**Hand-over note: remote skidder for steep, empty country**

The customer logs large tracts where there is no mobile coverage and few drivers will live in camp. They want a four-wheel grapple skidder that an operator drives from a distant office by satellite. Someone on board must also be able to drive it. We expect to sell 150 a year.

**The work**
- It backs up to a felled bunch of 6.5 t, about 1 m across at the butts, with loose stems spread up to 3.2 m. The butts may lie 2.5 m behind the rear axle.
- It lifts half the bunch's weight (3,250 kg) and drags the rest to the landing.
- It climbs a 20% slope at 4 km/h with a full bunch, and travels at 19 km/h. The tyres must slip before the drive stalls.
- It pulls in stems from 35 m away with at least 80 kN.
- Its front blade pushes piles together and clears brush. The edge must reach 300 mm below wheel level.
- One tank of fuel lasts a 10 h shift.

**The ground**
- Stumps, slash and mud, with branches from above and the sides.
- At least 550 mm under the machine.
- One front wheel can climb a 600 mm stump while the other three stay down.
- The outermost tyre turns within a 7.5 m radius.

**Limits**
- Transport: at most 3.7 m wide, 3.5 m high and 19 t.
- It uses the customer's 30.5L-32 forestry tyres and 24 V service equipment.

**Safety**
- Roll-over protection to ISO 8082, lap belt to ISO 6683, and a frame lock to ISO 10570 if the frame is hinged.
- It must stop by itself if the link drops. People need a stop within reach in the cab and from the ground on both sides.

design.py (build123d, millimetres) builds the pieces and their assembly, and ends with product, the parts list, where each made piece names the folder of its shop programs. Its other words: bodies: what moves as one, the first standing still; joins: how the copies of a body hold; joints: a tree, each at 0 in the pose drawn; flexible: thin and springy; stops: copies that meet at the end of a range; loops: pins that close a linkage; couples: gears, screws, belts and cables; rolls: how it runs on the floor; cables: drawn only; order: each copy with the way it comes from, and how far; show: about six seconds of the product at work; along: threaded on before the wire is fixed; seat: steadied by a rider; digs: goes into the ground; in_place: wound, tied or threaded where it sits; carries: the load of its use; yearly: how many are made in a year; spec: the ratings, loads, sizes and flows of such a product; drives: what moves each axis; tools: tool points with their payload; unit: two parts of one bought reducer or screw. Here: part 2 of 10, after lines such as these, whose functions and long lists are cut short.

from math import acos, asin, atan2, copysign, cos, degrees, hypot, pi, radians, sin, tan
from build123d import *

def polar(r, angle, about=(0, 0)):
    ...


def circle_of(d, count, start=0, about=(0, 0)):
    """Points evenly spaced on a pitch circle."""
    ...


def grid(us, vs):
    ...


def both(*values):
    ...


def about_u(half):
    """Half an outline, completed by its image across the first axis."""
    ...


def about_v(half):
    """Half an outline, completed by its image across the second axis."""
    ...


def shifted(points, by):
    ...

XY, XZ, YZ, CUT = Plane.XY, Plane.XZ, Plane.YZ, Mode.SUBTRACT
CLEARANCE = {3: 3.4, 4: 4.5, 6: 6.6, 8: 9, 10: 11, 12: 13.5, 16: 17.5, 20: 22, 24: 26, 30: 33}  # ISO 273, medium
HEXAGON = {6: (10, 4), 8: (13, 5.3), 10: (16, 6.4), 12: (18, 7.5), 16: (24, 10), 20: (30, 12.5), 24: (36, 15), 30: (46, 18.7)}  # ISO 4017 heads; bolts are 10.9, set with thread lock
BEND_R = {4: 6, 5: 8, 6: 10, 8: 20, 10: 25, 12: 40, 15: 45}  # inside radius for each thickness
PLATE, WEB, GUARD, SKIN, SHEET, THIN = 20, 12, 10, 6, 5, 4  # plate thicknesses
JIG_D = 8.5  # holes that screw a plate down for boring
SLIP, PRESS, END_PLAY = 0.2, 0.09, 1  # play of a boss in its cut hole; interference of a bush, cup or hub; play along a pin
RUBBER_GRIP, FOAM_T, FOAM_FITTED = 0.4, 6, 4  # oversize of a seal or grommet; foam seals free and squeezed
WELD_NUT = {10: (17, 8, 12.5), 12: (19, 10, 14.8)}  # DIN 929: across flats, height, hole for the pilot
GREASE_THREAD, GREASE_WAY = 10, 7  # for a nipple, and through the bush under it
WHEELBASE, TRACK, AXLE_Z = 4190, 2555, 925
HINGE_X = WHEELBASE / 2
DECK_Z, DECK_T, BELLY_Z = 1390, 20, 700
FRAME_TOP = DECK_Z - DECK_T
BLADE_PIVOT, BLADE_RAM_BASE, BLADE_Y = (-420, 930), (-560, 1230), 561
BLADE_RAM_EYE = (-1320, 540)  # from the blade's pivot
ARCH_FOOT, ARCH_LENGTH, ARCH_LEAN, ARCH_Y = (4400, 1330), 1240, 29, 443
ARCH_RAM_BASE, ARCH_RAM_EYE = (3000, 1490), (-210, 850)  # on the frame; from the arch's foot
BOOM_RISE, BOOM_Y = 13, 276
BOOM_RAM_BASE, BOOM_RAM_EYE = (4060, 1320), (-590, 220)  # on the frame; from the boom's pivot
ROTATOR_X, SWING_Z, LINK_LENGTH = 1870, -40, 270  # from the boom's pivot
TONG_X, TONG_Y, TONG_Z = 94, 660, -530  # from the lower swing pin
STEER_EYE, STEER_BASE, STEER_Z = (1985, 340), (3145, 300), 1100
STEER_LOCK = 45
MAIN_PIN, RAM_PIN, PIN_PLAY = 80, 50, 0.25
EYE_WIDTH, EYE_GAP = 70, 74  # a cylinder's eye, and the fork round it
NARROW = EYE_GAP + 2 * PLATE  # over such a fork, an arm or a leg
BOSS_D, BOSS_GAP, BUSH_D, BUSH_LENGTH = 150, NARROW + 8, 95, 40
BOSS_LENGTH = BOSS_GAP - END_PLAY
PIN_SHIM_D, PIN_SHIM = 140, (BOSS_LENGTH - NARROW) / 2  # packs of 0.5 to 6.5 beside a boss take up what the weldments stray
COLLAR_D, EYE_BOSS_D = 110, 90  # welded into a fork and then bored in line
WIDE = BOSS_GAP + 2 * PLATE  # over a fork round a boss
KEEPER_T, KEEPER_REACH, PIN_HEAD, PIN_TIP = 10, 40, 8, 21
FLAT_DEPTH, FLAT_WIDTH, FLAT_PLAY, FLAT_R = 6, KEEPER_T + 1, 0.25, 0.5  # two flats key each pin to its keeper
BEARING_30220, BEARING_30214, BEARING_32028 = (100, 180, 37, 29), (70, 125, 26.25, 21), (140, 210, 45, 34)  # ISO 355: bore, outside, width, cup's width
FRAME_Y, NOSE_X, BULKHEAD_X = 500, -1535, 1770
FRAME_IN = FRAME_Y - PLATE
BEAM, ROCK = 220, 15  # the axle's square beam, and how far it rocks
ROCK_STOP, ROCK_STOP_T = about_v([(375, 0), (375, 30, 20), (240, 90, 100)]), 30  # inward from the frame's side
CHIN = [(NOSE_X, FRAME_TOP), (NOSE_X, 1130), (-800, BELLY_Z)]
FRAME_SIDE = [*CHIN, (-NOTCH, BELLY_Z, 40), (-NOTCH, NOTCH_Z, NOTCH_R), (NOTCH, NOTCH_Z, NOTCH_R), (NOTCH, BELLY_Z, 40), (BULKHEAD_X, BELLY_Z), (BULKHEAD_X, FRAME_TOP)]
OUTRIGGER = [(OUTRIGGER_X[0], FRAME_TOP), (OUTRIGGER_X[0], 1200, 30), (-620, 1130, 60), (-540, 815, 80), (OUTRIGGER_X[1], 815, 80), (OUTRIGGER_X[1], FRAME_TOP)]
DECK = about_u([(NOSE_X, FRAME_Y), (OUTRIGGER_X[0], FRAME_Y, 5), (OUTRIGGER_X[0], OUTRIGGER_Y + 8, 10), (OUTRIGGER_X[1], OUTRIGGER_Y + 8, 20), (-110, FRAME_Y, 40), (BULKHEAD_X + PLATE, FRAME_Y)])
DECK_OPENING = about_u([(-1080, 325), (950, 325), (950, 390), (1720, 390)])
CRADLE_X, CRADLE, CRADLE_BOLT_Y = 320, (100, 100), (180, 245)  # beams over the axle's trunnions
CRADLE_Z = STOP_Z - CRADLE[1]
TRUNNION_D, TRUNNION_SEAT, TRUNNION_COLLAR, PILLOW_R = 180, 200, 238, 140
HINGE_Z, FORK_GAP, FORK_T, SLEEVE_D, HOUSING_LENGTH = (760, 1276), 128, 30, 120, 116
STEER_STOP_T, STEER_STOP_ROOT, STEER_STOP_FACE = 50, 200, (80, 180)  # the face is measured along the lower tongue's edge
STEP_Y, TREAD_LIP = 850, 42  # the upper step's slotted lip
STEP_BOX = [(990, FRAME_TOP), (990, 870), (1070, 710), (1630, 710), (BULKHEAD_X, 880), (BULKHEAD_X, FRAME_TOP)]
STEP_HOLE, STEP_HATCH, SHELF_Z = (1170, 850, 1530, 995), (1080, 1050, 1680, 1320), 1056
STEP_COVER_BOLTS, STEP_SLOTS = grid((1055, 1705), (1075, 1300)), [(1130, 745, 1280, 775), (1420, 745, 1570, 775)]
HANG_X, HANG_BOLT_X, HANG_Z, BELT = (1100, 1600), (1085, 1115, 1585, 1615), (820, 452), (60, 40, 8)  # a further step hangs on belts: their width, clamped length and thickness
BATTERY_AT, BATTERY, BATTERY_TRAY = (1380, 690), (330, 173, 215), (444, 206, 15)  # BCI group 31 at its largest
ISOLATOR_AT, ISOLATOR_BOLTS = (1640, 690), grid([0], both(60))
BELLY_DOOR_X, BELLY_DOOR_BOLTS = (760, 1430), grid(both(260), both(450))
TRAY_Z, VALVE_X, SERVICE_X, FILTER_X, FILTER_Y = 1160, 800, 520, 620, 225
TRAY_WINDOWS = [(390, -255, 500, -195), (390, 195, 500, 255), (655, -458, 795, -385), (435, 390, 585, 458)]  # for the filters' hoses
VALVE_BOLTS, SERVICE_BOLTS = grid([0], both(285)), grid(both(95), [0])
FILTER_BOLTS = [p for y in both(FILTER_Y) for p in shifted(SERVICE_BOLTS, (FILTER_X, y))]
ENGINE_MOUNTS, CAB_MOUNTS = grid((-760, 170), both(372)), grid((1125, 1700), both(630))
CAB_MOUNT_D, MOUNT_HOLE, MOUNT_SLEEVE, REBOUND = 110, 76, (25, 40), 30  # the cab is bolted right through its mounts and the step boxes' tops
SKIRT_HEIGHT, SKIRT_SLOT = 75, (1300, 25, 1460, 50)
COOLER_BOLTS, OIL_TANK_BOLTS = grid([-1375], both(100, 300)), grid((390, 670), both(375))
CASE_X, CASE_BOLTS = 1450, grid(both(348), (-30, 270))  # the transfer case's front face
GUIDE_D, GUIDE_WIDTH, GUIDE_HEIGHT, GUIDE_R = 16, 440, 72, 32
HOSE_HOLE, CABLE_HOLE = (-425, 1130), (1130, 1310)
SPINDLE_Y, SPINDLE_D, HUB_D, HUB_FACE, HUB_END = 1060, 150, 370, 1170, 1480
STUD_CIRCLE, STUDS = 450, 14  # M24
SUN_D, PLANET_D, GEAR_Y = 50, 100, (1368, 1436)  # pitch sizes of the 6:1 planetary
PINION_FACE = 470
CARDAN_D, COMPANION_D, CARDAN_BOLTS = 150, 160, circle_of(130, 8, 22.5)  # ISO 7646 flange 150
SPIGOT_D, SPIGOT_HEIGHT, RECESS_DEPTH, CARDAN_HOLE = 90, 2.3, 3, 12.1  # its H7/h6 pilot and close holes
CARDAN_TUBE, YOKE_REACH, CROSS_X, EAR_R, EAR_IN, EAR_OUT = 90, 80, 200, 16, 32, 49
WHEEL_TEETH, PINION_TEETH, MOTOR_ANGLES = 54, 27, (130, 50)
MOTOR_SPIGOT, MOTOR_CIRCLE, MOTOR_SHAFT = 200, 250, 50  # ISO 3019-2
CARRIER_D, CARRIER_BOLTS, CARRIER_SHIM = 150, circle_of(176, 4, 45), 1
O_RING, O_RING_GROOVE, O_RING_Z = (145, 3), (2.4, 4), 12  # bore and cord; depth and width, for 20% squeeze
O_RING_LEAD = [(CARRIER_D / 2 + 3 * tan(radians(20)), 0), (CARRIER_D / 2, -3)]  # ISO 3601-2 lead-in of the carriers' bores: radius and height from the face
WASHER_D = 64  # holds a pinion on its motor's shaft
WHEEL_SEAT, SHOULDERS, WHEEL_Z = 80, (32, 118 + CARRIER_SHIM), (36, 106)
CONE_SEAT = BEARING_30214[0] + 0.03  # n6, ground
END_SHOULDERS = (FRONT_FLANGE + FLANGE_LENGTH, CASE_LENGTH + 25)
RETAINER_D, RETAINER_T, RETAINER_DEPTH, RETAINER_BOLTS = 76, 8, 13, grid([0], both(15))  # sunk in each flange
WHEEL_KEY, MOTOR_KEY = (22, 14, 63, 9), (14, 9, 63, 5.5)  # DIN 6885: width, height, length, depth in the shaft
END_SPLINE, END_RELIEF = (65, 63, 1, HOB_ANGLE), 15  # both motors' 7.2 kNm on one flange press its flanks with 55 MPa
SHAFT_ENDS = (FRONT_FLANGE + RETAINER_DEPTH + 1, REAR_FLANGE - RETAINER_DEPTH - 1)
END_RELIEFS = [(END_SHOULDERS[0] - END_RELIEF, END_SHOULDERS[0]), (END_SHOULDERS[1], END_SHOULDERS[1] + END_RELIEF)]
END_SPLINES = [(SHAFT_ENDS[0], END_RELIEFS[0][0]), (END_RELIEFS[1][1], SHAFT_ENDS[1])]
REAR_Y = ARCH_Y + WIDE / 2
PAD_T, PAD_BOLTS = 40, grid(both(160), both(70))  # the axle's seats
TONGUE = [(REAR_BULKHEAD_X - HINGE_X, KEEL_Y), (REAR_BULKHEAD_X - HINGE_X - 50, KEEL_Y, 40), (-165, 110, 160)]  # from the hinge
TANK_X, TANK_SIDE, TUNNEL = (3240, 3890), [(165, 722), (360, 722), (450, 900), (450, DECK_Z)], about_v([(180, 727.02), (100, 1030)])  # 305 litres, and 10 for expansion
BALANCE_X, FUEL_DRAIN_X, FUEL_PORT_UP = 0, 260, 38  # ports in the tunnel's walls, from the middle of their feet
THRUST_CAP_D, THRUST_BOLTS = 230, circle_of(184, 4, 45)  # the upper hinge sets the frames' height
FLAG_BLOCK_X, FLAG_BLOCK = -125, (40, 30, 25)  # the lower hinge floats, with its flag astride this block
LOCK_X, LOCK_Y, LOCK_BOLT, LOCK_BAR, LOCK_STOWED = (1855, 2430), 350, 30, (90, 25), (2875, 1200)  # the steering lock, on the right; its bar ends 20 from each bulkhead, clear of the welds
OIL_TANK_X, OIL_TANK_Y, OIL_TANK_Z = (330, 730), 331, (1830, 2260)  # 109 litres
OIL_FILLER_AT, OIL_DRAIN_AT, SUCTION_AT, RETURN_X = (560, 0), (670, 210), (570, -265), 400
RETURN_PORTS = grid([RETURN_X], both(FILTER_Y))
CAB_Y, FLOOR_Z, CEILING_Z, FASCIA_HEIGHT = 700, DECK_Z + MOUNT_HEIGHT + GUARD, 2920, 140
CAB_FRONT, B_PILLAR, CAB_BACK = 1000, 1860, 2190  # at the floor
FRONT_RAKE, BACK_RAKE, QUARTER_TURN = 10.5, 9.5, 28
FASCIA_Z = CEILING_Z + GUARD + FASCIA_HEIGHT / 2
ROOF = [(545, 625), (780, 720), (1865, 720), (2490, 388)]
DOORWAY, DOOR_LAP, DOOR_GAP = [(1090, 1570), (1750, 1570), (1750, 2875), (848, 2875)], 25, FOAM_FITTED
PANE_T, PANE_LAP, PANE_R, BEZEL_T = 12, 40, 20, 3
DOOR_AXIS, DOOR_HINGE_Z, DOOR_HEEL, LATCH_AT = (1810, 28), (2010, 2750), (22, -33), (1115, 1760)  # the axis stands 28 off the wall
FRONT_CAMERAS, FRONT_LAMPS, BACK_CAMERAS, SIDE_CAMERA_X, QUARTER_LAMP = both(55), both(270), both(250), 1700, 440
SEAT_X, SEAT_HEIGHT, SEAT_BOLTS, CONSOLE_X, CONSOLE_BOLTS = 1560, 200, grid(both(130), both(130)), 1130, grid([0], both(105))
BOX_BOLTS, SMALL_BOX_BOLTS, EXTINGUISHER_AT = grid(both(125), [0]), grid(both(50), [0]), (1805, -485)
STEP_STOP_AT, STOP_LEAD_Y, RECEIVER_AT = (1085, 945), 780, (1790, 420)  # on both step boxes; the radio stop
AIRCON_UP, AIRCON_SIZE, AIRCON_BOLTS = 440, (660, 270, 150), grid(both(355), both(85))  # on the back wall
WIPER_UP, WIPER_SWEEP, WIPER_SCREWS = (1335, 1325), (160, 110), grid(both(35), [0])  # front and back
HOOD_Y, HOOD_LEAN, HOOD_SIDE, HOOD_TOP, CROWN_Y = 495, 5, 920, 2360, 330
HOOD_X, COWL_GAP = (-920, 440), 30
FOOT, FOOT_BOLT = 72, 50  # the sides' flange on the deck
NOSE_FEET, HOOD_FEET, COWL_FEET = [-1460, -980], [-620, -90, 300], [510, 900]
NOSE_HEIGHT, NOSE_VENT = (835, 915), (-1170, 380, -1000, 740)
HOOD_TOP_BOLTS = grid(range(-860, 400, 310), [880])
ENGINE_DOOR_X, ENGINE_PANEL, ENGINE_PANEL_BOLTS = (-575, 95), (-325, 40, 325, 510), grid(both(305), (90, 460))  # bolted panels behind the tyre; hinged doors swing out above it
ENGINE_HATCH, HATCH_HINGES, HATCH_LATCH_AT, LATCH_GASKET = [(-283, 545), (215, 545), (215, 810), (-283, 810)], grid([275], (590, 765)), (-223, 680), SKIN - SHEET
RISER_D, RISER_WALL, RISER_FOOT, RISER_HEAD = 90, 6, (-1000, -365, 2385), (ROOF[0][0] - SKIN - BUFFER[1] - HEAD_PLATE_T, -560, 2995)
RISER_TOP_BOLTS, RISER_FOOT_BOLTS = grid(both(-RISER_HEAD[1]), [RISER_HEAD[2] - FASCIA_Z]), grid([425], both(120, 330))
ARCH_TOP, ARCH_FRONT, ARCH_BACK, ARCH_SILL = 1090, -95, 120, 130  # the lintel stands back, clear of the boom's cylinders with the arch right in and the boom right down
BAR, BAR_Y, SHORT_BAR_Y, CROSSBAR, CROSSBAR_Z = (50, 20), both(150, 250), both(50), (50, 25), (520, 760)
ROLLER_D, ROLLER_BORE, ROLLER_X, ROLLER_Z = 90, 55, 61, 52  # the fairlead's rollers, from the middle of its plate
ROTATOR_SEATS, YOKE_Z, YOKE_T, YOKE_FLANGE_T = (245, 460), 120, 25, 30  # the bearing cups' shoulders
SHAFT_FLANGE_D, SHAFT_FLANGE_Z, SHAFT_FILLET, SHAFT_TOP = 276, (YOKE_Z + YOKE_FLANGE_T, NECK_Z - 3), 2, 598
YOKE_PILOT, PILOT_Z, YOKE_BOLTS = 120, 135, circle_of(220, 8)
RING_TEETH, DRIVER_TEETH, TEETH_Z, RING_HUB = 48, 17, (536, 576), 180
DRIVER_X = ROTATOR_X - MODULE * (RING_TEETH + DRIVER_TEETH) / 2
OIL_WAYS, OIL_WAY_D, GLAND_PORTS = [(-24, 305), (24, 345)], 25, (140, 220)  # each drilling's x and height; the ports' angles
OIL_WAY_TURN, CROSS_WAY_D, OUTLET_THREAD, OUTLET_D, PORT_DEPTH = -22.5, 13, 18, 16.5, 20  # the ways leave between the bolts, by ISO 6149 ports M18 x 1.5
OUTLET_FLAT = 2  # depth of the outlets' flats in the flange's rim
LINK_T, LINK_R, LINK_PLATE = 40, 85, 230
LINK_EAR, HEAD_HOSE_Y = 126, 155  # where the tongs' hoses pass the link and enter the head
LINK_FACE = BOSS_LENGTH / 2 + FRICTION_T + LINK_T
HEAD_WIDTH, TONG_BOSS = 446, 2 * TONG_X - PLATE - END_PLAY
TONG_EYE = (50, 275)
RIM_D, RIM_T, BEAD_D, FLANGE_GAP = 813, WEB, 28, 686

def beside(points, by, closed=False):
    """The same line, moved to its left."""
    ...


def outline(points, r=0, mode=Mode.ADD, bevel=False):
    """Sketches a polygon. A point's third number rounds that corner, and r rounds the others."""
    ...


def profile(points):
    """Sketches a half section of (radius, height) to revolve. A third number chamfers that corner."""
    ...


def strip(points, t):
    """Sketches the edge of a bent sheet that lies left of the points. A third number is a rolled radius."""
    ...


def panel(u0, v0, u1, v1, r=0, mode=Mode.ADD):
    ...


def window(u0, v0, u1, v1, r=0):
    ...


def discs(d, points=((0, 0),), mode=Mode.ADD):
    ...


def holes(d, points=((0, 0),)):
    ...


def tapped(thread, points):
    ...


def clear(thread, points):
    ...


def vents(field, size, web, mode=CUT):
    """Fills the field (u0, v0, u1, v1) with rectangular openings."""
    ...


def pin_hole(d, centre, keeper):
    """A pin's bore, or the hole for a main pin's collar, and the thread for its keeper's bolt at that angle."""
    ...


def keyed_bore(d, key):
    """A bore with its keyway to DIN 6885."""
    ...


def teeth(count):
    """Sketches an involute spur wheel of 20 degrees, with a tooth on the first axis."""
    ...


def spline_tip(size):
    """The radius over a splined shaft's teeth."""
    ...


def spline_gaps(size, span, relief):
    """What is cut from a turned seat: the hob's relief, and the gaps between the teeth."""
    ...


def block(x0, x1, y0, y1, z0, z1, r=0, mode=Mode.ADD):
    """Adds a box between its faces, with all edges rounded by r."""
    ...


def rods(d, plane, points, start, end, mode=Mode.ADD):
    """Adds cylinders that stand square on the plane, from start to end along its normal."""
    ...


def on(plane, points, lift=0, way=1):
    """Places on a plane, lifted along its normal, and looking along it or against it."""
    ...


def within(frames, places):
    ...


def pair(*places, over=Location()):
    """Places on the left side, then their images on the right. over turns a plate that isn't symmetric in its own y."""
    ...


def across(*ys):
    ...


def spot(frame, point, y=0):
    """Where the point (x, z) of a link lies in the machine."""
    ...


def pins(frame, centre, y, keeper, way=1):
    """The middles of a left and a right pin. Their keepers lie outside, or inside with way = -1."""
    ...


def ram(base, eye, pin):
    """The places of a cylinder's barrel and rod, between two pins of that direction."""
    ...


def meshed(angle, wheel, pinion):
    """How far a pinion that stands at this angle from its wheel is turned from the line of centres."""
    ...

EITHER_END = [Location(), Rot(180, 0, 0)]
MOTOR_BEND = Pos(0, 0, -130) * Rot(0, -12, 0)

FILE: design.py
STEER_RAMS = [ram((STEER_BASE[0], way * STEER_BASE[1], STEER_Z), (STEER_EYE[0], way * STEER_EYE[1], STEER_Z), (0, 0, way)) for way in (-1, 1)]
STEER_EYE_PINS = [Pos(STEER_EYE[0], y, STEER_Z) * Rot(0, 180, 0) for y in both(STEER_EYE[1])]
STEER_BASE_PINS = [Pos(STEER_BASE[0], y, STEER_Z) * Rot(180, 0, copysign(90, y)) for y in both(STEER_BASE[1])]
CROSSES = [YZ.location * Pos(0, AXLE_Z, HINGE_X - CROSS_X), YZ.location * Pos(0, AXLE_Z, HINGE_X + CROSS_X) * Rot(180, 0, 0)]
BATTERIES = [Pos(BATTERY_AT[0], y, SHELF_Z) * Rot(0, 0, 180 * (y < 0)) for y in both(BATTERY_AT[1])]
TUNNEL_WALL = Pos(0, -TUNNEL[0][0], TUNNEL[0][1]) * Rot(-degrees(atan2(TUNNEL[0][0] - TUNNEL[1][0], TUNNEL[1][1] - TUNNEL[0][1])), 0, 0)
TUNNEL_PORTS = [place for x in (BALANCE_X, FUEL_DRAIN_X) for place in pair(*within(TUNNEL_WALL, on(XZ, [(x, FUEL_PORT_UP)], -THIN, -1)))]
FUEL_BOSSES = within(Pos(sum(TANK_X) / 2, 0, 0), TUNNEL_PORTS)
SUCTION, OIL_DRAIN, *RETURNS = on(XY, [SUCTION_AT, OIL_DRAIN_AT, *RETURN_PORTS], OIL_TANK_Z[0], -1)
OIL_TANK_LEGS = [Pos(sum(OIL_TANK_X) / 2, 0, DECK_Z) * Rot(0, 0, turn) for turn in (0, 180)]
BEAD_HEELS = within(within(Pos(0, 0, TRACK / 2), EITHER_END[::-1]), [Pos(0, 0, FLANGE_GAP / 2)])
RIM_FLANGES = within(BEAD_HEELS, [Pos(0, 0, BEAD_D / 2)])
FRONT_WALL = Pos(CAB_FRONT, 0, FLOOR_Z) * Rot(0, -FRONT_RAKE, 0) * Rot(0, 0, -90)  # a wall's outside is its XZ plane
BACK_WALL = Pos(CAB_BACK, 0, FLOOR_Z) * Rot(0, BACK_RAKE, 0) * Rot(0, 0, 90)
QUARTER = Pos(B_PILLAR, -CAB_Y, 0) * Rot(0, 0, QUARTER_TURN)
SEAT = Pos(SEAT_X, 0, FLOOR_Z + SEAT_HEIGHT)
DOOR = Pos(0, -CAB_Y - DOOR_GAP - SKIN, 0)
DOOR_HINGES = [Pos(DOOR_AXIS[0], -CAB_Y - DOOR_AXIS[1], z) for z in DOOR_HINGE_Z]
BROW = Pos(ROOF[0][0] - SKIN, 0, FASCIA_Z) * Rot(0, 0, -90)
NAPE = Pos(ROOF[-1][0] + SKIN, 0, FASCIA_Z) * Rot(0, 0, 90)
ROOF_QUARTER = Pos(ROOF[2][0], -ROOF[2][1], 0) * Rot(0, 0, degrees(atan2(ROOF[2][1] - ROOF[3][1], ROOF[3][0] - ROOF[2][0])))
CAMERAS = within(BROW, on(XZ, grid(FRONT_CAMERAS, [0]))) + within(NAPE, on(XZ, grid(BACK_CAMERAS, [0]))) + pair(*on(XZ, [(SIDE_CAMERA_X, FASCIA_Z)], ROOF[1][1]))
LAMPS = within(BROW, on(XZ, grid(FRONT_LAMPS, [0]))) + pair(*within(ROOF_QUARTER, on(XZ, [(QUARTER_LAMP, FASCIA_Z)])))
CONSOLE_HEAD = Pos(0, 0, 760) * Rot(0, -25, 0)
CONSOLE_STOP = CONSOLE_HEAD * Pos(0, 0, 110) * Rot(0, 0, 90)  # on top of the head, within a belted driver's reach
STOPS = [Pos(CONSOLE_X, 0, FLOOR_Z) * CONSOLE_STOP, *pair(*on(XZ, [STEP_STOP_AT], STEP_Y))]
AIRCON = BACK_WALL * XZ.location * Pos(0, AIRCON_UP)
WIPERS = [wall * XZ.location * Pos(0, up, FOAM_FITTED + PANE_T) for wall, up in zip((FRONT_WALL, BACK_WALL), WIPER_UP)]
LATCHES = pair(*within(DOOR, on(XZ, [LATCH_AT])))
HOOD = Pos(0, -HOOD_Y, DECK_Z)
HOOD_FACE = Plane(Rot(-HOOD_LEAN, 0, 0) * XZ.location)
HOOD_PANEL_BOLTS = [p for x in ENGINE_DOOR_X for p in shifted(ENGINE_PANEL_BOLTS, (x, 0))]
HOOD_NUTS = within(HOOD, on(HOOD_FACE, HOOD_TOP_BOLTS + HOOD_PANEL_BOLTS, -SHEET, -1))
BAYS = [HOOD * Rot(-HOOD_LEAN, 0, 0) * Pos(x, 0, 0) for x in ENGINE_DOOR_X]
BAY_HINGES = within(BAYS, [Pos(x, -DOOR_AXIS[1], up) for x, up in HATCH_HINGES])
BAY_LATCHES = pair(*within(BAYS, on(XZ, [HATCH_LATCH_AT], DOOR_GAP + SKIN + LATCH_GASKET)))
SHOULDER_LINE = [polar(up, 90 - HOOD_LEAN, (-HOOD_Y, DECK_Z)) for up in (HOOD_SIDE - 65, HOOD_SIDE + 10)]
NOSE_SLOPE = atan2((NOSE_HEIGHT[1] - NOSE_HEIGHT[0]) * cos(radians(HOOD_LEAN)), HOOD_X[0] - NOSE_X - SKIN)
NOSE_TOP = Pos(NOSE_X + SKIN, 0, DECK_Z + NOSE_HEIGHT[0] * cos(radians(HOOD_LEAN))) * Rot(0, -degrees(NOSE_SLOPE), 0)
RISER = Vector(RISER_HEAD) - Vector(RISER_FOOT)
RISER_MITRE = RISER.get_angle(Vector(1, 0, 0))
BUFFERS = on(YZ, shifted(RISER_TOP_BOLTS, (0, FASCIA_Z)), ROOF[0][0] - SKIN)
BLADE = Pos(BLADE_PIVOT[0], 0, BLADE_PIVOT[1])
BLADE_RAMS = [ram(spot(Location(), BLADE_RAM_BASE, y), spot(BLADE, BLADE_RAM_EYE, y), (0, -1, 0)) for y in both(BLADE_Y)]
BLADE_PINS, BLADE_BASE_PINS, BLADE_EYE_PINS = pins(BLADE, (0, 0), BLADE_Y, 90), pins(Location(), BLADE_RAM_BASE, BLADE_Y, 0), pins(BLADE, BLADE_RAM_EYE, BLADE_Y, 105)
BUSHES, ROLLER_BUSHES = (within(EITHER_END, [Pos(0, 0, length / 2)]) for length in (NARROW, BOSS_LENGTH))
ARCH = Pos(ARCH_FOOT[0], 0, ARCH_FOOT[1]) * Rot(0, ARCH_LEAN, 0)
BOOM = Pos(spot(ARCH, (0, ARCH_LENGTH))) * Rot(0, -BOOM_RISE, 0)
ARCH_RAMS = [ram(spot(Location(), ARCH_RAM_BASE, y), spot(ARCH, ARCH_RAM_EYE, y), (0, -1, 0)) for y in both(ARCH_Y)]
BOOM_RAMS = [ram(spot(Location(), BOOM_RAM_BASE, y), spot(BOOM, BOOM_RAM_EYE, y), (0, 1, 0)) for y in both(BOOM_Y)]
FOOT_PINS, ARCH_BASE_PINS, ARCH_EYE_PINS = pins(Location(), ARCH_FOOT, ARCH_Y, 270), pins(Location(), ARCH_RAM_BASE, ARCH_Y, 205), pins(ARCH, ARCH_RAM_EYE, ARCH_Y, 0)
BOOM_PINS, BOOM_BASE_PINS, BOOM_EYE_PINS = pins(ARCH, (0, ARCH_LENGTH), BOOM_Y, 0), pins(Location(), BOOM_RAM_BASE, BOOM_Y, 250, -1), pins(BOOM, BOOM_RAM_EYE, BOOM_Y, 80)
FOOT_BOSSES = pins(Location(), ARCH_FOOT, ARCH_Y, 0)
FAIRLEAD = ARCH * Pos(ARCH_BACK - BAR[0] - CROSSBAR[0], 0, sum(CROSSBAR_Z) / 2) * YZ.location
ROLLER_PAIRS = [FAIRLEAD * Pos(0, 0, -PLATE) * Rot(0, 180, 0), FAIRLEAD * Rot(0, 0, 90)]  # upright toward the winch, level toward the load
ROLLERS, ROLLER_KEEPERS = within(ROLLER_PAIRS, on(XZ, grid(both(ROLLER_X), [ROLLER_Z]))), within(ROLLER_PAIRS, on(XZ, [(0, ROLLER_Z)], WIDE / 2))
ROTATOR = BOOM * Pos(ROTATOR_X, 0, 0)
ROTATOR_BEARINGS = [ROTATOR * Pos(0, 0, ROTATOR_SEATS[0]) * Rot(180, 0, 0), ROTATOR * Pos(0, 0, ROTATOR_SEATS[1])]
DRIVER = BOOM * Pos(DRIVER_X, 0, 0) * Rot(0, 0, 180 + meshed(180, RING_TEETH, DRIVER_TEETH))
PORTS = [Plane(Rot(0, 0, angle) * YZ.location * Pos(0, z)) for angle, (_, z) in zip(GLAND_PORTS, OIL_WAYS)]
WAYS = Rot(0, 0, OIL_WAY_TURN)
WAY_MOUTHS = within(WAYS, on(XY, [(x, 0) for x, _ in OIL_WAYS], PILOT_Z, -1))
CROSS_WAYS = [WAYS * Rot(0, 0, 180 * (x < 0)) * YZ.location * Pos(0, z, BEARING_32028[0] / 2) for x, z in OIL_WAYS]
OUTLETS = [WAYS * Rot(0, 0, 180 * (x < 0)) * YZ.location * Pos(0, sum(SHAFT_FLANGE_Z) / 2, SHAFT_FLANGE_D / 2 - OUTLET_FLAT) for x, _ in OIL_WAYS]
LINK = Pos(spot(ROTATOR, (0, SWING_Z)))
HEAD = LINK * Pos(0, 0, -LINK_LENGTH)
SWINGS = [LINK * Rot(-90, 0, 0), HEAD * YZ.location]
LINK_LUGS = within([LINK, HEAD * Rot(180, 0, -90)], across(LINK_FACE - LINK_T / 2))
LINK_EARS = [(at, -at) for at in both(LINK_EAR)]
LINK_DRAINS = grid(both(45), both(45))  # they also hold the plate on the mill
HOSE_BUSHES = within(LINK, on(XY, LINK_EARS, -LINK_LENGTH / 2))
TONGS = [HEAD * Rot(0, 0, turn) * Pos(TONG_X, TONG_Y, TONG_Z) for turn in (180, 0)]
TONG_PINS = within(HEAD, [YZ.location * Pos(y, TONG_Z) * Rot(0, 0, turn) for y, turn in ((-TONG_Y, 0), (TONG_Y, 180))])
TONG_EYE_PINS = within(TONGS, [YZ.location * Pos(*TONG_EYE) * Rot(0, 0, 300)])
TONG_RAMS = [ram((tong * Pos(0, -2 * TONG_Y, 0)).position, (tong * Pos(0, *TONG_EYE)).position, Plane(tong).x_dir) for tong in TONGS]


# ---- Pins, bushes, bearings, seals and cylinders


def hex_bolt(d, length):
    """ISO 4017."""
    flats, head = HEXAGON[d]
    with BuildPart() as part:
        with BuildSketch(XZ):
            profile([(0, -length), (d / 2, -length, 0.6), (d / 2, 0), (flats * 0.58, 0), (flats * 0.58, head, flats * 0.08), (0, head)])
        revolve(axis=Axis.Z)
        with BuildSketch(XY):
            RegularPolygon(flats / 2, 6, major_radius=False)
        extrude(amount=length, both=True, mode=Mode.INTERSECT)
    return part.part


def hex_nut(d, height):
    with BuildPart() as part:
        with BuildSketch(XY):
            RegularPolygon(HEXAGON[d][0] / 2, 6, major_radius=False)
            holes(d)
        extrude(amount=height)
    return part.part


def ring(bore, outside, start, end, edge=1):
    with BuildPart() as part:
        with BuildSketch(XZ):
            profile([(bore / 2, start, edge), (outside / 2, start, edge), (outside / 2, end, edge), (bore / 2, end, edge)])
        revolve(axis=Axis.Z)
    return part.part


def greased_boss(length, bevel=1):
    """Grease enters between its two bushes."""
    with BuildPart() as part:
        with BuildSketch(XZ):
            profile(about_u([(BUSH_D / 2, length / 2, 1), (BOSS_D / 2, length / 2, bevel)]))
        revolve(axis=Axis.Z)
        rods(GREASE_THREAD, YZ, [(0, 0)], 0, BOSS_D, CUT)
    return part.part


def lip_seal(shaft, seat, width):
    """Drawn free, with its lip and its rim oversize."""
    rim = (seat + RUBBER_GRIP) / 2
    with BuildPart() as part:
        with BuildSketch(XZ):
            profile([(shaft / 2 + 2, 0), (rim, 0, 1), (rim, width, 1), (shaft / 2 + 2, width), (shaft / 2 - RUBBER_GRIP, width / 2)])
        revolve(axis=Axis.Z)
    return part.part


def weld_nut(d):
    flats, height, hole = WELD_NUT[d]
    with BuildPart() as part:
        with BuildSketch(XY):
            RegularPolygon(flats / 2, 6, major_radius=False)
        extrude(amount=height)
        rods(hole - 0.2, XY, [(0, 0)], -1, 0)
    return part.part


def keeper_flats(d, grip):
    """What is cut for the two flats by which a keeper holds its pin, endwise and against turning."""
    floor, (low, high) = d / 2 - FLAT_DEPTH, ((grip + KEEPER_T + width) / 2 for width in both(FLAT_WIDTH))
    with BuildPart() as cuts:
        with BuildSketch(YZ):
            for way in (-1, 1):
                outline([(way * floor, low, FLAT_R), (way * d, low), (way * d, high), (way * floor, high, FLAT_R)])
        extrude(amount=d, both=True)
    return cuts.part


def headed_pin(d, grip):
    """A head and the grinding relief at one end, and the keeper's flats at the other."""
    r, end = (d - PIN_PLAY) / 2, grip / 2
    with BuildPart() as part:
        with BuildSketch(XZ):
            profile([(0, -end - PIN_HEAD), (d / 2 + 4, -end - PIN_HEAD, 1), (d / 2 + 4, -end), (r, -end), (r, end + PIN_TIP, 2), (0, end + PIN_TIP)])
            window(r - 0.5, -end, d, 4 - end)
        revolve(axis=Axis.Z)
        add(keeper_flats(d, grip), mode=CUT)
    return part.part


def keeper(d):
    """A teardrop flag whose fork grips the pin's flats."""
    r, slot, tail = d / 2 + 16, d / 2 - FLAT_DEPTH + FLAT_PLAY, d / 2 + KEEPER_REACH
    with BuildPart() as part:
        with BuildSketch(XY):
            outline(about_u([(-0.7 * r, 0.8 * r, 6), (0.3 * r, 1.1 * r, r), (tail + 22, 16, 16)]))
            outline(about_u([(-d, slot), (d / 2 + 1, slot, d / 5)]), mode=CUT)
            clear(12, [(tail, 0)])
        extrude(amount=KEEPER_T)
    return part.part


def barrel(size, pin=RAM_PIN, width=EYE_WIDTH):
    """A welded cylinder's tube with its base eye, gland and two ports."""
    bore, rod, tube, length = size[:4]
    with BuildPart() as part:
        with BuildSketch(XZ):
            profile([(0, 85), (tube / 2, 85, 6), (tube / 2, length, 4), (rod / 2 + 0.1, length), (rod / 2 + 0.1, length - 70), (bore / 2, length - 70), (bore / 2, 105), (0, 105)])
        revolve(axis=Axis.Z)
        rods(pin + 50, XZ, [(0, 0)], -width / 2, width / 2)
        block(-32, 32, -30, 30, 0, 90)
        rods(pin, XZ, [(0, 0)], -width, width, CUT)
        block(tube / 2 - 4, tube / 2 + 30, -30, 30, 150, 190)
        rods(16, XY, [(tube / 2 + 16, 15)], 190, length - 110)
        block(tube / 2 - 4, tube / 2 + 30, 0, 30, length - 115, length - 80)
    return part.part


def piston_rod(size):
    """The rod with its eye and piston."""
    bore, rod, closed = size[0], size[1], size[4]
    with BuildPart() as part:
        rods(rod, XY, [(0, 0)], 110 - closed, -30)
        rods(bore - 0.2, XY, [(0, 0)], 105 - closed, 155 - closed)
        rods(RAM_PIN + 50, XZ, [(0, 0)], -EYE_WIDTH / 2, EYE_WIDTH / 2)
        rods(RAM_PIN, XZ, [(0, 0)], -EYE_WIDTH, EYE_WIDTH, CUT)
    return part.part


def bearing_cup(size):
    bore, outside, width, cup = size
    race = (bore + outside) / 4 + 0.06 * (outside - bore)
    with BuildPart() as part:
        with BuildSketch(XZ):
            profile([(race, 0), (outside / 2, 0, 2), (outside / 2, cup), (race + cup * tan(radians(16)), cup)])
        revolve(axis=Axis.Z)
    return part.part


def bearing_cone(size):
    # The inner ring; rollers and cage are drawn as the cone that they sweep
    bore, outside, width, cup = size
    race, rib = (bore + outside) / 4 + 0.06 * (outside - bore) - 0.05, bore / 2 + 0.2 * (outside - bore)
    slope = tan(radians(16))
    with BuildPart() as part:
        with BuildSketch(XZ):
            profile([(bore / 2, 3, 1), (race + 3 * slope, 3), (race + (cup - 1) * slope, cup - 1), (rib, width - 4), (rib, width), (bore / 2, width, 2)])
        revolve(axis=Axis.Z)
    return part.part


def parallel_key(size):
    """DIN 6885 A, along z, standing on x = 0."""
    with BuildPart() as part:
        with BuildSketch(YZ):
            SlotOverall(size[2], size[0], rotation=90)
        extrude(amount=size[1])
    return part.part


def other_hand(piece):
    with BuildPart() as part:
        add(piece)
        mirror(about=XZ, mode=Mode.REPLACE)
    return part.part


def make_main_pin():
    return headed_pin(MAIN_PIN, WIDE)


def make_cylinder_pin():
    return headed_pin(RAM_PIN, NARROW)


def make_plain_cylinder_pin():
    """Has no head, so that it goes in from its keeper's side, between the frame's boxed rails."""
    r, end = (RAM_PIN - PIN_PLAY) / 2, NARROW / 2
    with BuildPart() as part:
        with BuildSketch(XZ):
            profile([(0, -end - PIN_HEAD), (r, -end - PIN_HEAD, 2), (r, end + PIN_TIP, 2), (0, end + PIN_TIP)])
        revolve(axis=Axis.Z)
        add(keeper_flats(RAM_PIN, NARROW), mode=CUT)
    return part.part


def make_long_cylinder_pin():
    return headed_pin(RAM_PIN, WIDE)


def make_tong_pin():
    return headed_pin(MAIN_PIN, HEAD_WIDTH)


def make_main_keeper():
    return keeper(MAIN_PIN)


def make_small_keeper():
    return keeper(RAM_PIN)


def make_pivot_boss():
    """Lies flush in its two plates, welded in the chamfers."""
    return greased_boss(NARROW, 8)


def make_pin_shim():
    """Made up to the gap as measured, less 0.5 of play."""
    with BuildPart() as part:
        with BuildSketch(XY):
            discs(PIN_SHIM_D)
            holes(MAIN_PIN + 0.5)
        extrude(amount=PIN_SHIM)
    return part.part


def make_pivot_bush():
    with BuildPart() as part:
        add(ring(MAIN_PIN, BUSH_D + PRESS, -BUSH_LENGTH, 0))
        rods(GREASE_WAY, YZ, [(0, -BUSH_LENGTH / 2)], 0, BUSH_D, CUT)
    return part.part


def make_pin_collar():
    """Lies flush in its plate, welded in the chamfers."""
    with BuildPart() as part:
        with BuildSketch(XZ):
            profile(about_u([(MAIN_PIN / 2, PLATE / 2, 1), (COLLAR_D / 2, PLATE / 2, 5)]))
        revolve(axis=Axis.Z)
    return part.part


def make_eye_boss():
    """Carries the pin up to the cylinder's eye in a wide fork."""
    return ring(RAM_PIN, EYE_BOSS_D, EYE_GAP / 2, BOSS_GAP / 2)


def make_grease_nipple():
    with BuildPart() as part:
        rods(GREASE_THREAD, XY, [(0, 0)], -5.5, 0)
        chamfer(part.edges().group_by(Axis.Z)[0], 0.6)
        with BuildSketch(XY):
            RegularPolygon(5.5, 6, major_radius=False, rotation=30)
        extrude(amount=3)
        with BuildSketch(XZ):
            outline([(0, 3), (3, 3), (2.45, 4.4), (2.45, 5.8), (3.25, 6.8), (3.25, 7.9), (1.6, 10.5), (0, 10.5)])
        revolve(axis=Axis.Z)
        rods(2, XY, [(0, 0)], 10, 11, CUT)
        with Locations((0, 0, 9.6)):
            Sphere(0.9)
        rods(2.5, XY, [(0, 0)], -5.5, 3, CUT)
    return part.part


def make_weld_nut_m10():
    with BuildPart() as part:
        add(weld_nut(10))
        rods(10, XY, [(0, 0)], -1, WELD_NUT[10][1], CUT)
    return part.part


def make_weld_nut_m12():
    with BuildPart() as part:
        add(weld_nut(12))
        rods(12, XY, [(0, 0)], -1, WELD_NUT[12][1], CUT)
    return part.part


def make_bearing_cup_30220():
    return bearing_cup(BEARING_30220)


def make_bearing_cone_30220():
    return bearing_cone(BEARING_30220)


def make_lip_seal_120():
    return lip_seal(SLEEVE_D, BEARING_30220[1], 12)


# ---- Front frame


def make_front_frame_side():
    with BuildPart() as part:
        with BuildSketch(XZ):
            outline(FRAME_SIDE)
            holes(COLLAR_D + SLIP, [BLADE_PIVOT])
            holes(RAM_PIN, [BLADE_RAM_BASE])
            holes(70, [HOSE_HOLE, CABLE_HOLE])
        extrude(amount=PLATE / 2, both=True)
    return part.part


def make_cradle_beam():
    with BuildPart() as part:
        with BuildSketch(XY):
            Rectangle(CRADLE[0], 2 * FRAME_IN)
            tapped(24, grid([0], both(*CRADLE_BOLT_Y)))
        extrude(amount=CRADLE[1])
    return part.part


def make_chin_plate():
    with BuildPart() as part:
        with BuildSketch(XZ):
            strip(beside([*CHIN, (-540, BELLY_Z)], 10), WEB)
        extrude(amount=FRAME_IN, both=True)
    return part.part


def make_front_bulkhead():
    with BuildPart() as part:
        with BuildSketch(YZ):
            panel(-FRAME_Y, 655, FRAME_Y, FRAME_TOP)
            outline([(-110, 840), (110, 840), (110, 1020), (-110, 1020)], 30, CUT)
        extrude(amount=PLATE)
    return part.part


def make_case_bracket():
    with BuildPart() as part:
        with BuildSketch(YZ):
            outline([(-FRAME_IN, -130), (-310, -80, 20), (-310, 320, 20), (-FRAME_IN, 370)])
            tapped(20, CASE_BOLTS[:2])
        extrude(amount=PLATE / 2, both=True)
    return part.part


def make_valve_tray():
    """The filters hang under it, and spin off through the front belly door."""
    with BuildPart() as part:
        with BuildSketch(XY):
            panel(400, -FRAME_IN, 920, FRAME_IN)
            tapped(10, shifted(VALVE_BOLTS, (VALVE_X, 0)))
            tapped(10, shifted(SERVICE_BOLTS, (SERVICE_X, 0)) + FILTER_BOLTS)
            for opening in TRAY_WINDOWS:
                window(*opening, 10)
        extrude(amount=GUARD)
    return part.part


def make_rock_stop():
    """Lies on both cradle beams, and is the frame's bottom flange over the axle's notch."""
    with BuildPart() as part:
        with BuildSketch(XY):
            outline(ROCK_STOP)
        extrude(amount=ROCK_STOP_T)
    return part.part


def make_belly_rail():
    """Carries the belly doors, and backs the bulkhead behind the lowest fork plate."""
    with BuildPart() as part:
        with BuildSketch(XY):
            panel(430, -30, BULKHEAD_X, 30)
            tapped(16, [(door + x, 0) for door in BELLY_DOOR_X for x, _ in BELLY_DOOR_BOLTS[::2]])
        extrude(amount=PLATE)
    return part.part


def make_outrigger_web():
    with BuildPart() as part:
        with BuildSketch(YZ):
            panel(-BOSS_GAP / 2, 900, BOSS_GAP / 2, FRAME_TOP)
        extrude(amount=PLATE)
    return part.part


def make_outrigger_plate():
    with BuildPart() as part:
        with BuildSketch(XZ):
            outline(OUTRIGGER)
            pin_hole(MAIN_PIN, BLADE_PIVOT, 90)
            pin_hole(RAM_PIN, BLADE_RAM_BASE, 0)
        extrude(amount=PLATE / 2, both=True)
    return part.part


def make_front_deck():
    with BuildPart() as part:
        with BuildSketch(XY):
            outline(DECK)
            outline(DECK_OPENING, 25, CUT)
            tapped(16, ENGINE_MOUNTS)
            tapped(12, COOLER_BOLTS + OIL_TANK_BOLTS)
            tapped(12, grid(NOSE_FEET + HOOD_FEET + COWL_FEET, both(HOOD_Y - FOOT_BOLT)))
        extrude(amount=DECK_T)
    return part.part


def make_hinge_fork_plate():
    root = BULKHEAD_X + PLATE - HINGE_X
    with BuildPart() as part:
        with BuildSketch(XY):
            outline(about_u([(root + 45, 55, 20), (root, 75), (root, FRAME_Y), (root + 55, FRAME_Y, 30), (root + 140, 270, 100), (125, 85, 110)]))
            holes(SLEEVE_D)
            tapped(16, THRUST_BOLTS)
            tapped(LOCK_BOLT, [(LOCK_X[0] - HINGE_X, LOCK_Y)])
            holes(JIG_D, circle_of(SLEEVE_D + 70, 4)[1:])
        extrude(amount=FORK_T / 2, both=True)
    return part.part


def make_flag_block():
    with BuildPart() as part:
        with BuildSketch(XY):
            RectangleRounded(*FLAG_BLOCK[:2], 3)
        extrude(amount=FLAG_BLOCK[2])
    return part.part


def make_steering_stop():
    """The lower tongue's edge lands flat on it at full lock, 1.4 degrees before the cylinders bottom."""
    root = BULKHEAD_X + PLATE - HINGE_X
    corner, nose = (Vector(p[:2]).rotate(Axis.Z, STEER_LOCK) for p in TONGUE[1:])
    face = [corner + (nose - corner).normalized() * reach for reach in STEER_STOP_FACE]
    with BuildPart() as part:
        with BuildSketch(XY):
            outline([(root, FRAME_Y - STEER_STOP_ROOT), (root, FRAME_Y), *[(p.X, p.Y, 8) for p in face]])
        extrude(amount=STEER_STOP_T / 2, both=True)
    return part.part


def make_steering_eye_lug():
    with BuildPart() as part:
        with BuildSketch(XY):
            outline(about_u([(BULKHEAD_X + PLATE - STEER_EYE[0], FRAME_Y - STEER_EYE[1]), (55, 45, 50)]))
            pin_hole(RAM_PIN, (0, 0), 180)
        extrude(amount=PLATE / 2, both=True)
    return part.part

def make_step_box_wrapper():
    with BuildPart() as part:
        with BuildSketch(XZ):
            strip(STEP_BOX, 8)
        extrude(amount=(STEP_Y - 8 - FRAME_Y) / 2, both=True)
    return part.part


def make_battery_shelf():
    with BuildPart() as part:
        with BuildSketch(XY):
            panel(STEP_BOX[0][0] + 8, 8 - STEP_Y, BULKHEAD_X - 8, -FRAME_Y)
            tapped(8, [(x, -y) for x, y in shifted(ISOLATOR_BOLTS, ISOLATOR_AT)])
            holes(30, [(STEP_STOP_AT[0], -STOP_LEAD_Y)])
        extrude(amount=8 / 2, both=True)
    return part.part


def make_step_box_face():
    with BuildPart() as part:
        with BuildSketch(XZ):
            outline([STEP_BOX[0], *[(*p, BEND_R[8] + 8) for p in STEP_BOX[1:-1]], STEP_BOX[-1]])
            window(*STEP_HATCH, 20)
            window(*STEP_HOLE, 20)
            for slot in STEP_SLOTS:
                window(*slot, 10)
            tapped(8, STEP_COVER_BOLTS + grid(HANG_BOLT_X, HANG_Z[:1]))
            tapped(6, shifted(SMALL_BOX_BOLTS, STEP_STOP_AT))
            holes(22, [STEP_STOP_AT])
        extrude(amount=8 / 2, both=True)
    return part.part


def make_lower_step():
    with BuildPart() as part:
        with BuildSketch(XY):
            RectangleRounded(310, 140, 10)
            vents((-140, -25, 140, 25), (20, 44), 16)
        extrude(amount=8)
    return part.part


def make_step_hanger():
    """Lies under the further step, and hangs on two belts."""
    width, height, _ = BELT
    with BuildPart() as part:
        with BuildSketch(XZ):
            panel(HANG_X[0] - width / 2, HANG_Z[1] - height / 2, HANG_X[1] + width / 2, HANG_Z[1] + height / 2)
            tapped(8, grid(HANG_BOLT_X, HANG_Z[1:]))
        extrude(amount=8 / 2, both=True)
    return part.part


def make_step_belt():
    """Yields when the step meets a stump."""
    width, height, t = BELT
    with BuildPart() as part:
        with BuildSketch(XZ):
            panel(-width / 2, HANG_Z[1] - height / 2, width / 2, HANG_Z[0] + height / 2)
            clear(8, grid(both(15), HANG_Z))
        extrude(amount=t / 2, both=True)
    return part.part


def make_belt_clamp():
    width, height, _ = BELT
    with BuildPart() as part:
        with BuildSketch(XZ):
            panel(-width / 2, -height / 2, width / 2, height / 2, 5)
            clear(8, grid(both(15), [0]))
        extrude(amount=THIN / 2, both=True)
    return part.part


def make_upper_step():
    """Carries two of the cab's mounts. Slots give the tread its grip."""
    with BuildPart() as part:
        with BuildSketch(XY):
            panel(STEP_BOX[0][0], -STEP_Y - TREAD_LIP, BULKHEAD_X, -FRAME_Y)
            holes(MOUNT_HOLE, CAB_MOUNTS[::2])
            vents((STEP_BOX[0][0] + 30, -STEP_Y - 22, BULKHEAD_X - 30, -STEP_Y - 2), (50, 20), 24)
        extrude(amount=DECK_T / 2, both=True)
    return part.part


def make_cab_skirt():
    """Keeps brush from under the cab."""
    with BuildPart() as part:
        with BuildSketch(XZ):
            panel(STEP_BOX[0][0], 0, BULKHEAD_X, SKIRT_HEIGHT)
            window(*SKIRT_SLOT, 10)
        extrude(amount=SKIN / 2, both=True)
    return part.part


def make_hose_guide():
    return bent_bar(about_v([(GUIDE_WIDTH / 2, 0), (GUIDE_WIDTH / 2, GUIDE_HEIGHT)]), GUIDE_R, GUIDE_D)


def bent_bar(points, r, d, wall=0):
    """Round bar or tube along a path in the YZ plane."""
    with BuildPart() as part:
        with BuildLine(YZ) as path:
            FilletPolyline(*points, radius=r)
        with BuildSketch(Plane(path.line @ 0, z_dir=path.line % 0)):
            discs(d)
            if wall:
                holes(d - 2 * wall)
        sweep(path=path.line)
    return part.part


def make_grommet():
    r = (70 + RUBBER_GRIP) / 2
    with BuildPart() as part:
        with BuildSketch(XZ):
            profile([(31, -PLATE), (r, -PLATE, 1), (r, 0), (43, 0), (43, 4, 1), (31, 4, 1)])
        revolve(axis=Axis.Z)
    return part.part


# ---- Axles


def axle_housing(rocks):
    """Centre bowl, square beams and spindles, with trunnions if it rocks and pads if it is bolted."""
    with BuildPart() as part:
        with BuildSketch(XY):
            outline(about_u([(0, 1330), (SPINDLE_D / 2, 1330), (SPINDLE_D / 2, SPINDLE_Y), (180, SPINDLE_Y), (180, 990), (100, 900), (100, 325), (250, 130, 60)]))
        revolve(axis=Axis.Y)
        with BuildSketch(XZ):
            RectangleRounded(BEAM, BEAM, 30)
        extrude(amount=985, both=True)
        shoulder, nose = CRADLE_X - CRADLE[0] / 2 - 10.3, CRADLE_X + CRADLE[0] / 2
        rods(TRUNNION_COLLAR, YZ, [(0, 0)], -shoulder * rocks, shoulder)
        rods(TRUNNION_D - 0.3, YZ, [(0, 0)], -nose * rocks, nose)
        if not rocks:
            for y in both(REAR_Y - PLATE / 2):
                block(-195, 195, y - 105, y + 105, BEAM / 2 - 40, BEAM / 2)
                rods(CLEARANCE[24], XY, shifted(PAD_BOLTS, (0, y)), 0, BEAM, CUT)
        with BuildSketch(XY):
            outline(about_u([(0, 1330), (40, 1330), (40, 260), (60.1, 260), (60.1, 200), (150, 200), (228, 110)]))
        revolve(axis=Axis.Y, mode=CUT)
        rods(60.2, YZ, [(0, 0)], 0, nose, CUT)
    return part.part


def make_front_axle_housing():
    return axle_housing(True)


def make_rear_axle_housing():
    return axle_housing(False)


def make_bevel_pinion():
    with BuildPart() as part:
        with BuildSketch(XY):
            profile([(140, 0), (140, 35), (205, 51), (205, 30), (PINION_FACE - 90, 30), (PINION_FACE - 90, 0)])
        revolve(axis=Axis.X)
        rods(85, YZ, [(0, 0)], PINION_FACE - 99, PINION_FACE - 20)
        rods(COMPANION_D, YZ, [(0, 0)], PINION_FACE - 20, PINION_FACE)
        rods(SPIGOT_D - 0.02, YZ, [(0, 0)], PINION_FACE, PINION_FACE + SPIGOT_HEIGHT)
        rods(12, YZ, CARDAN_BOLTS, PINION_FACE, PINION_FACE - 20, CUT)
    return part.part


def make_differential():
    """Crown wheel on its case, drawn with the lock engaged."""
    with BuildPart() as part:
        with BuildSketch(XY):
            profile([(30, -255), (60, -255), (60, -199.5), (100, -199.5), (100, -95), (205, -95), (205, -52), (140, -36), (115, -36), (115, 110), (80, 199.5), (60, 199.5), (60, 255), (30, 255), (30, 70), (85, 70), (85, -60), (30, -60)])
        revolve(axis=Axis.Y)
    return part.part


def make_half_shaft():
    """Its outer end is the sun."""
    with BuildPart() as part:
        with BuildSketch(XZ):
            profile([(0, 70), (30, 70, 2), (30, GEAR_Y[0] - 4), (SUN_D / 2 - 0.25, GEAR_Y[0] - 4), (SUN_D / 2 - 0.25, GEAR_Y[1] + 3, 2), (0, GEAR_Y[1] + 3)])
        revolve(axis=Axis.Z)
    return part.part


def make_wheel_hub():
    """Hub, bearing cups and planet carrier, with the wheel studs."""
    r, lid = HUB_D / 2, GEAR_Y[1] + 4
    with BuildPart() as part:
        with BuildSketch(XZ):
            profile([(120, SPINDLE_Y + 1), (r - 5, SPINDLE_Y + 1), (r, HUB_FACE - 30), (255, HUB_FACE - 30), (255, HUB_FACE), (r, HUB_FACE), (r, HUB_END, 14), (95, HUB_END), (85, HUB_END + 20), (0, HUB_END + 20), (0, lid), (160, lid), (160, 1262), (120, 1262), (106, 1212), (106, 1125), (120, 1075)])
        revolve(axis=Axis.Z)
        rods(40, XY, circle_of(SUN_D + PLANET_D, 3), GEAR_Y[0], lid)
        rods(24, XY, circle_of(STUD_CIRCLE, STUDS), HUB_FACE, HUB_FACE + 50)
        with BuildSketch(XY.offset(HUB_END)):
            with PolarLocations(145, 16):
                RegularPolygon(12, 6)
        extrude(amount=10)
    return part.part


def make_hub_bearing():
    with BuildPart() as part:
        with BuildSketch(XZ):
            profile([(SPINDLE_D / 2, 0), (119.9, 0), (105.9, 50), (SPINDLE_D / 2, 50)])
        revolve(axis=Axis.Z)
    return part.part


def make_face_seal():
    return ring(200, 239.8, SPINDLE_Y, SPINDLE_Y + 13)


def make_ring_gear():
    pitch = SUN_D / 2 + PLANET_D + 0.25
    with BuildPart() as part:
        with BuildSketch(XZ):
            profile([(SPINDLE_D / 2, 1262), (100, 1262), (100, 1295), (152, 1305), (152, GEAR_Y[1]), (pitch, GEAR_Y[1]), (pitch, 1330), (SPINDLE_D / 2, 1330)])
        revolve(axis=Axis.Z)
    return part.part


def make_planet():
    return ring(40, PLANET_D - 0.5, *GEAR_Y)


def make_wet_brake_pack():
    """Piston and plates."""
    with BuildPart() as part:
        rods(2 * PLANET_D, XY, [(0, 0)], 1330, 1362)
        for z in range(1330, 1362, 7):
            rods(SUN_D + 2 * PLANET_D + 0.5, XY, [(0, 0)], z, z + 4)
        rods(61, XY, [(0, 0)], 1330, 1362, CUT)
    return part.part


def make_pillow_block():
    top = CRADLE_Z - AXLE_Z
    with BuildPart() as part:
        with BuildSketch(YZ):
            outline(about_v([(PILLOW_R, -PILLOW_R, 130), (PILLOW_R, top - 60, 12), (CRADLE_BOLT_Y[1] + 40, top - 60), (CRADLE_BOLT_Y[1] + 40, top)]))
            holes(TRUNNION_SEAT)
            holes(JIG_D, grid(both(70, 115), [top - 30]))
        extrude(amount=CRADLE[0] / 2, both=True)
        rods(CLEARANCE[24], XY, grid([0], both(*CRADLE_BOLT_Y)), top - 60, top, CUT)
        rods(GREASE_THREAD, XZ, [(0, 0)], -PILLOW_R, 0, CUT)
    return part.part


def make_trunnion_bush():
    end, seat = CRADLE[0] / 2, (TRUNNION_SEAT + PRESS) / 2
    with BuildPart() as part:
        with BuildSketch(XZ):
            profile([(TRUNNION_D / 2, -end, 1), (seat, -end, 1), (seat, end), (TRUNNION_COLLAR / 2, end), (TRUNNION_COLLAR / 2, end + 10, 1), (TRUNNION_D / 2, end + 10, 1)])
        revolve(axis=Axis.Z)
        rods(GREASE_WAY, YZ, [(0, 0)], 0, TRUNNION_SEAT, CUT)
    return part.part


# ---- Transfer case


def turned_output_shaft():
    end, seat, wheel = spline_tip(END_SPLINE), CONE_SEAT / 2, (WHEEL_SEAT + PRESS) / 2
    (nose, tail), (front, rear) = SHAFT_ENDS, END_SHOULDERS
    with BuildPart() as part:
        with BuildSketch(XZ):
            profile([(0, nose), (end, nose, 1), (end, front), (seat, front, 1), (seat, SHOULDERS[0]), (wheel, SHOULDERS[0], 1), (wheel, WHEEL_Z[1]), (44, WHEEL_Z[1]), (44, SHOULDERS[1]), (seat, SHOULDERS[1]), (seat, rear, 1), (end, rear), (end, tail, 1), (0, tail)])
            window(seat - 0.5, SHOULDERS[0] - 4, 50, SHOULDERS[0])
            window(seat - 0.5, SHOULDERS[1], 50, SHOULDERS[1] + 4)
        revolve(axis=Axis.Z)
    return part.part


def make_output_shaft():
    """Cut from quenched and tempered bar."""
    with BuildPart() as part:
        add(turned_output_shaft())
        with Locations((WHEEL_SEAT / 2 - WHEEL_KEY[3], 0, sum(WHEEL_Z) / 2)):
            add(parallel_key(WHEEL_KEY), mode=CUT)
        for face, way, span, relief in zip(SHAFT_ENDS, (1, -1), END_SPLINES, END_RELIEFS):
            add(spline_gaps(END_SPLINE, span, relief), mode=CUT)
            rods(10, XY, RETAINER_BOLTS, face, face + way * 26, CUT)
    return part.part


def make_wheel_key():
    return parallel_key(WHEEL_KEY)


def make_output_wheel():
    with BuildPart() as part:
        with BuildSketch(XY.offset(WHEEL_Z[0])):
            teeth(WHEEL_TEETH)
            keyed_bore(WHEEL_SEAT, WHEEL_KEY)
        extrude(amount=WHEEL_Z[1] - WHEEL_Z[0])
    return part.part


def make_bearing_cone_30214():
    return bearing_cone(BEARING_30214)


def make_bearing_carrier():
    seat, back = (BEARING_30214[1] - PRESS) / 2, SHOULDERS[0] - BEARING_30214[2]
    with BuildPart() as part:
        with BuildSketch(XZ):
            profile([(50, -15, 1), (99, -15, 1), (99, 0), (CARRIER_D / 2 - 0.03, 0), (CARRIER_D / 2 - 0.03, 30, 1), (seat, 30, 1), (seat, back), (57, back), (57, 0), (44, 0), (44, -4), (50, -4)])
            window(CARRIER_D / 2 - O_RING_GROOVE[0], O_RING_Z - O_RING_GROOVE[1] / 2, CARRIER_D / 2, O_RING_Z + O_RING_GROOVE[1] / 2)
        revolve(axis=Axis.Z)
        rods(CLEARANCE[10], XY, CARRIER_BOLTS, -15, 0, CUT)
    return part.part


def make_bearing_cup_30214():
    return bearing_cup(BEARING_30214)


def make_lip_seal_70():
    return lip_seal(BEARING_30214[0], 100, 10)


def make_carrier_seal():
    with BuildPart() as part:
        Torus(sum(O_RING) / 2, O_RING[1] / 2)
    return part.part


def make_carrier_shim():
    """Sets the bearings' end play."""
    with BuildPart() as part:
        with BuildSketch(XY):
            discs(198)
            holes(CARRIER_D + 2)
            clear(10, CARRIER_BOLTS)
        extrude(amount=CARRIER_SHIM)
    return part.part


def make_drive_motor():
    with BuildPart() as part:
        with BuildSketch(XY):
            RectangleRounded(236, 236, 45)
            clear(20, circle_of(MOTOR_CIRCLE, 4, 45))
        extrude(amount=-25)
        rods(MOTOR_SPIGOT - 0.05, XY, [(0, 0)], 0, 9)
        rods(190, XY, [(0, 0)], -170, -25)
        with Locations(MOTOR_BEND):
            rods(176, XY, [(0, 0)], -180, 0)
            block(-90, 90, -62, 62, -260, -170, 10)
        rods(MOTOR_SHAFT + 0.2, XY, [(0, 0)], -100, 9, CUT)
    return part.part


def make_drive_motor_shaft():
    with BuildPart() as part:
        rods(MOTOR_SHAFT + 0.04, XY, [(0, 0)], -99.8, WHEEL_Z[1] + 2)
        rods(12, XY, [(0, 0)], WHEEL_Z[1] + 2, WHEEL_Z[1] - 24, CUT)
        rods(MOTOR_SHAFT + 14, XY, [(0, 0)], 9.2, WHEEL_Z[0] - 3)
        with Locations((MOTOR_SHAFT / 2 - MOTOR_KEY[3], 0, sum(WHEEL_Z) / 2)):
            add(parallel_key(MOTOR_KEY))
    return part.part


def make_motor_pinion():
    with BuildPart() as part:
        with BuildSketch(XY.offset(WHEEL_Z[0] - 3)):
            teeth(PINION_TEETH)
            keyed_bore(MOTOR_SHAFT, MOTOR_KEY)
        extrude(amount=WHEEL_Z[1] - WHEEL_Z[0] + 6)
    return part.part


def make_end_washer():
    with BuildPart() as part:
        with BuildSketch(XY):
            discs(WASHER_D)
            clear(12, [(0, 0)])
        extrude(amount=SHEET)
    return part.part


def o_ring_lead():
    with BuildPart() as part:
        with BuildSketch(XZ):
            profile([(0, 0), *O_RING_LEAD, (0, O_RING_LEAD[-1][1])])
        revolve(axis=Axis.Z)
    return part.part
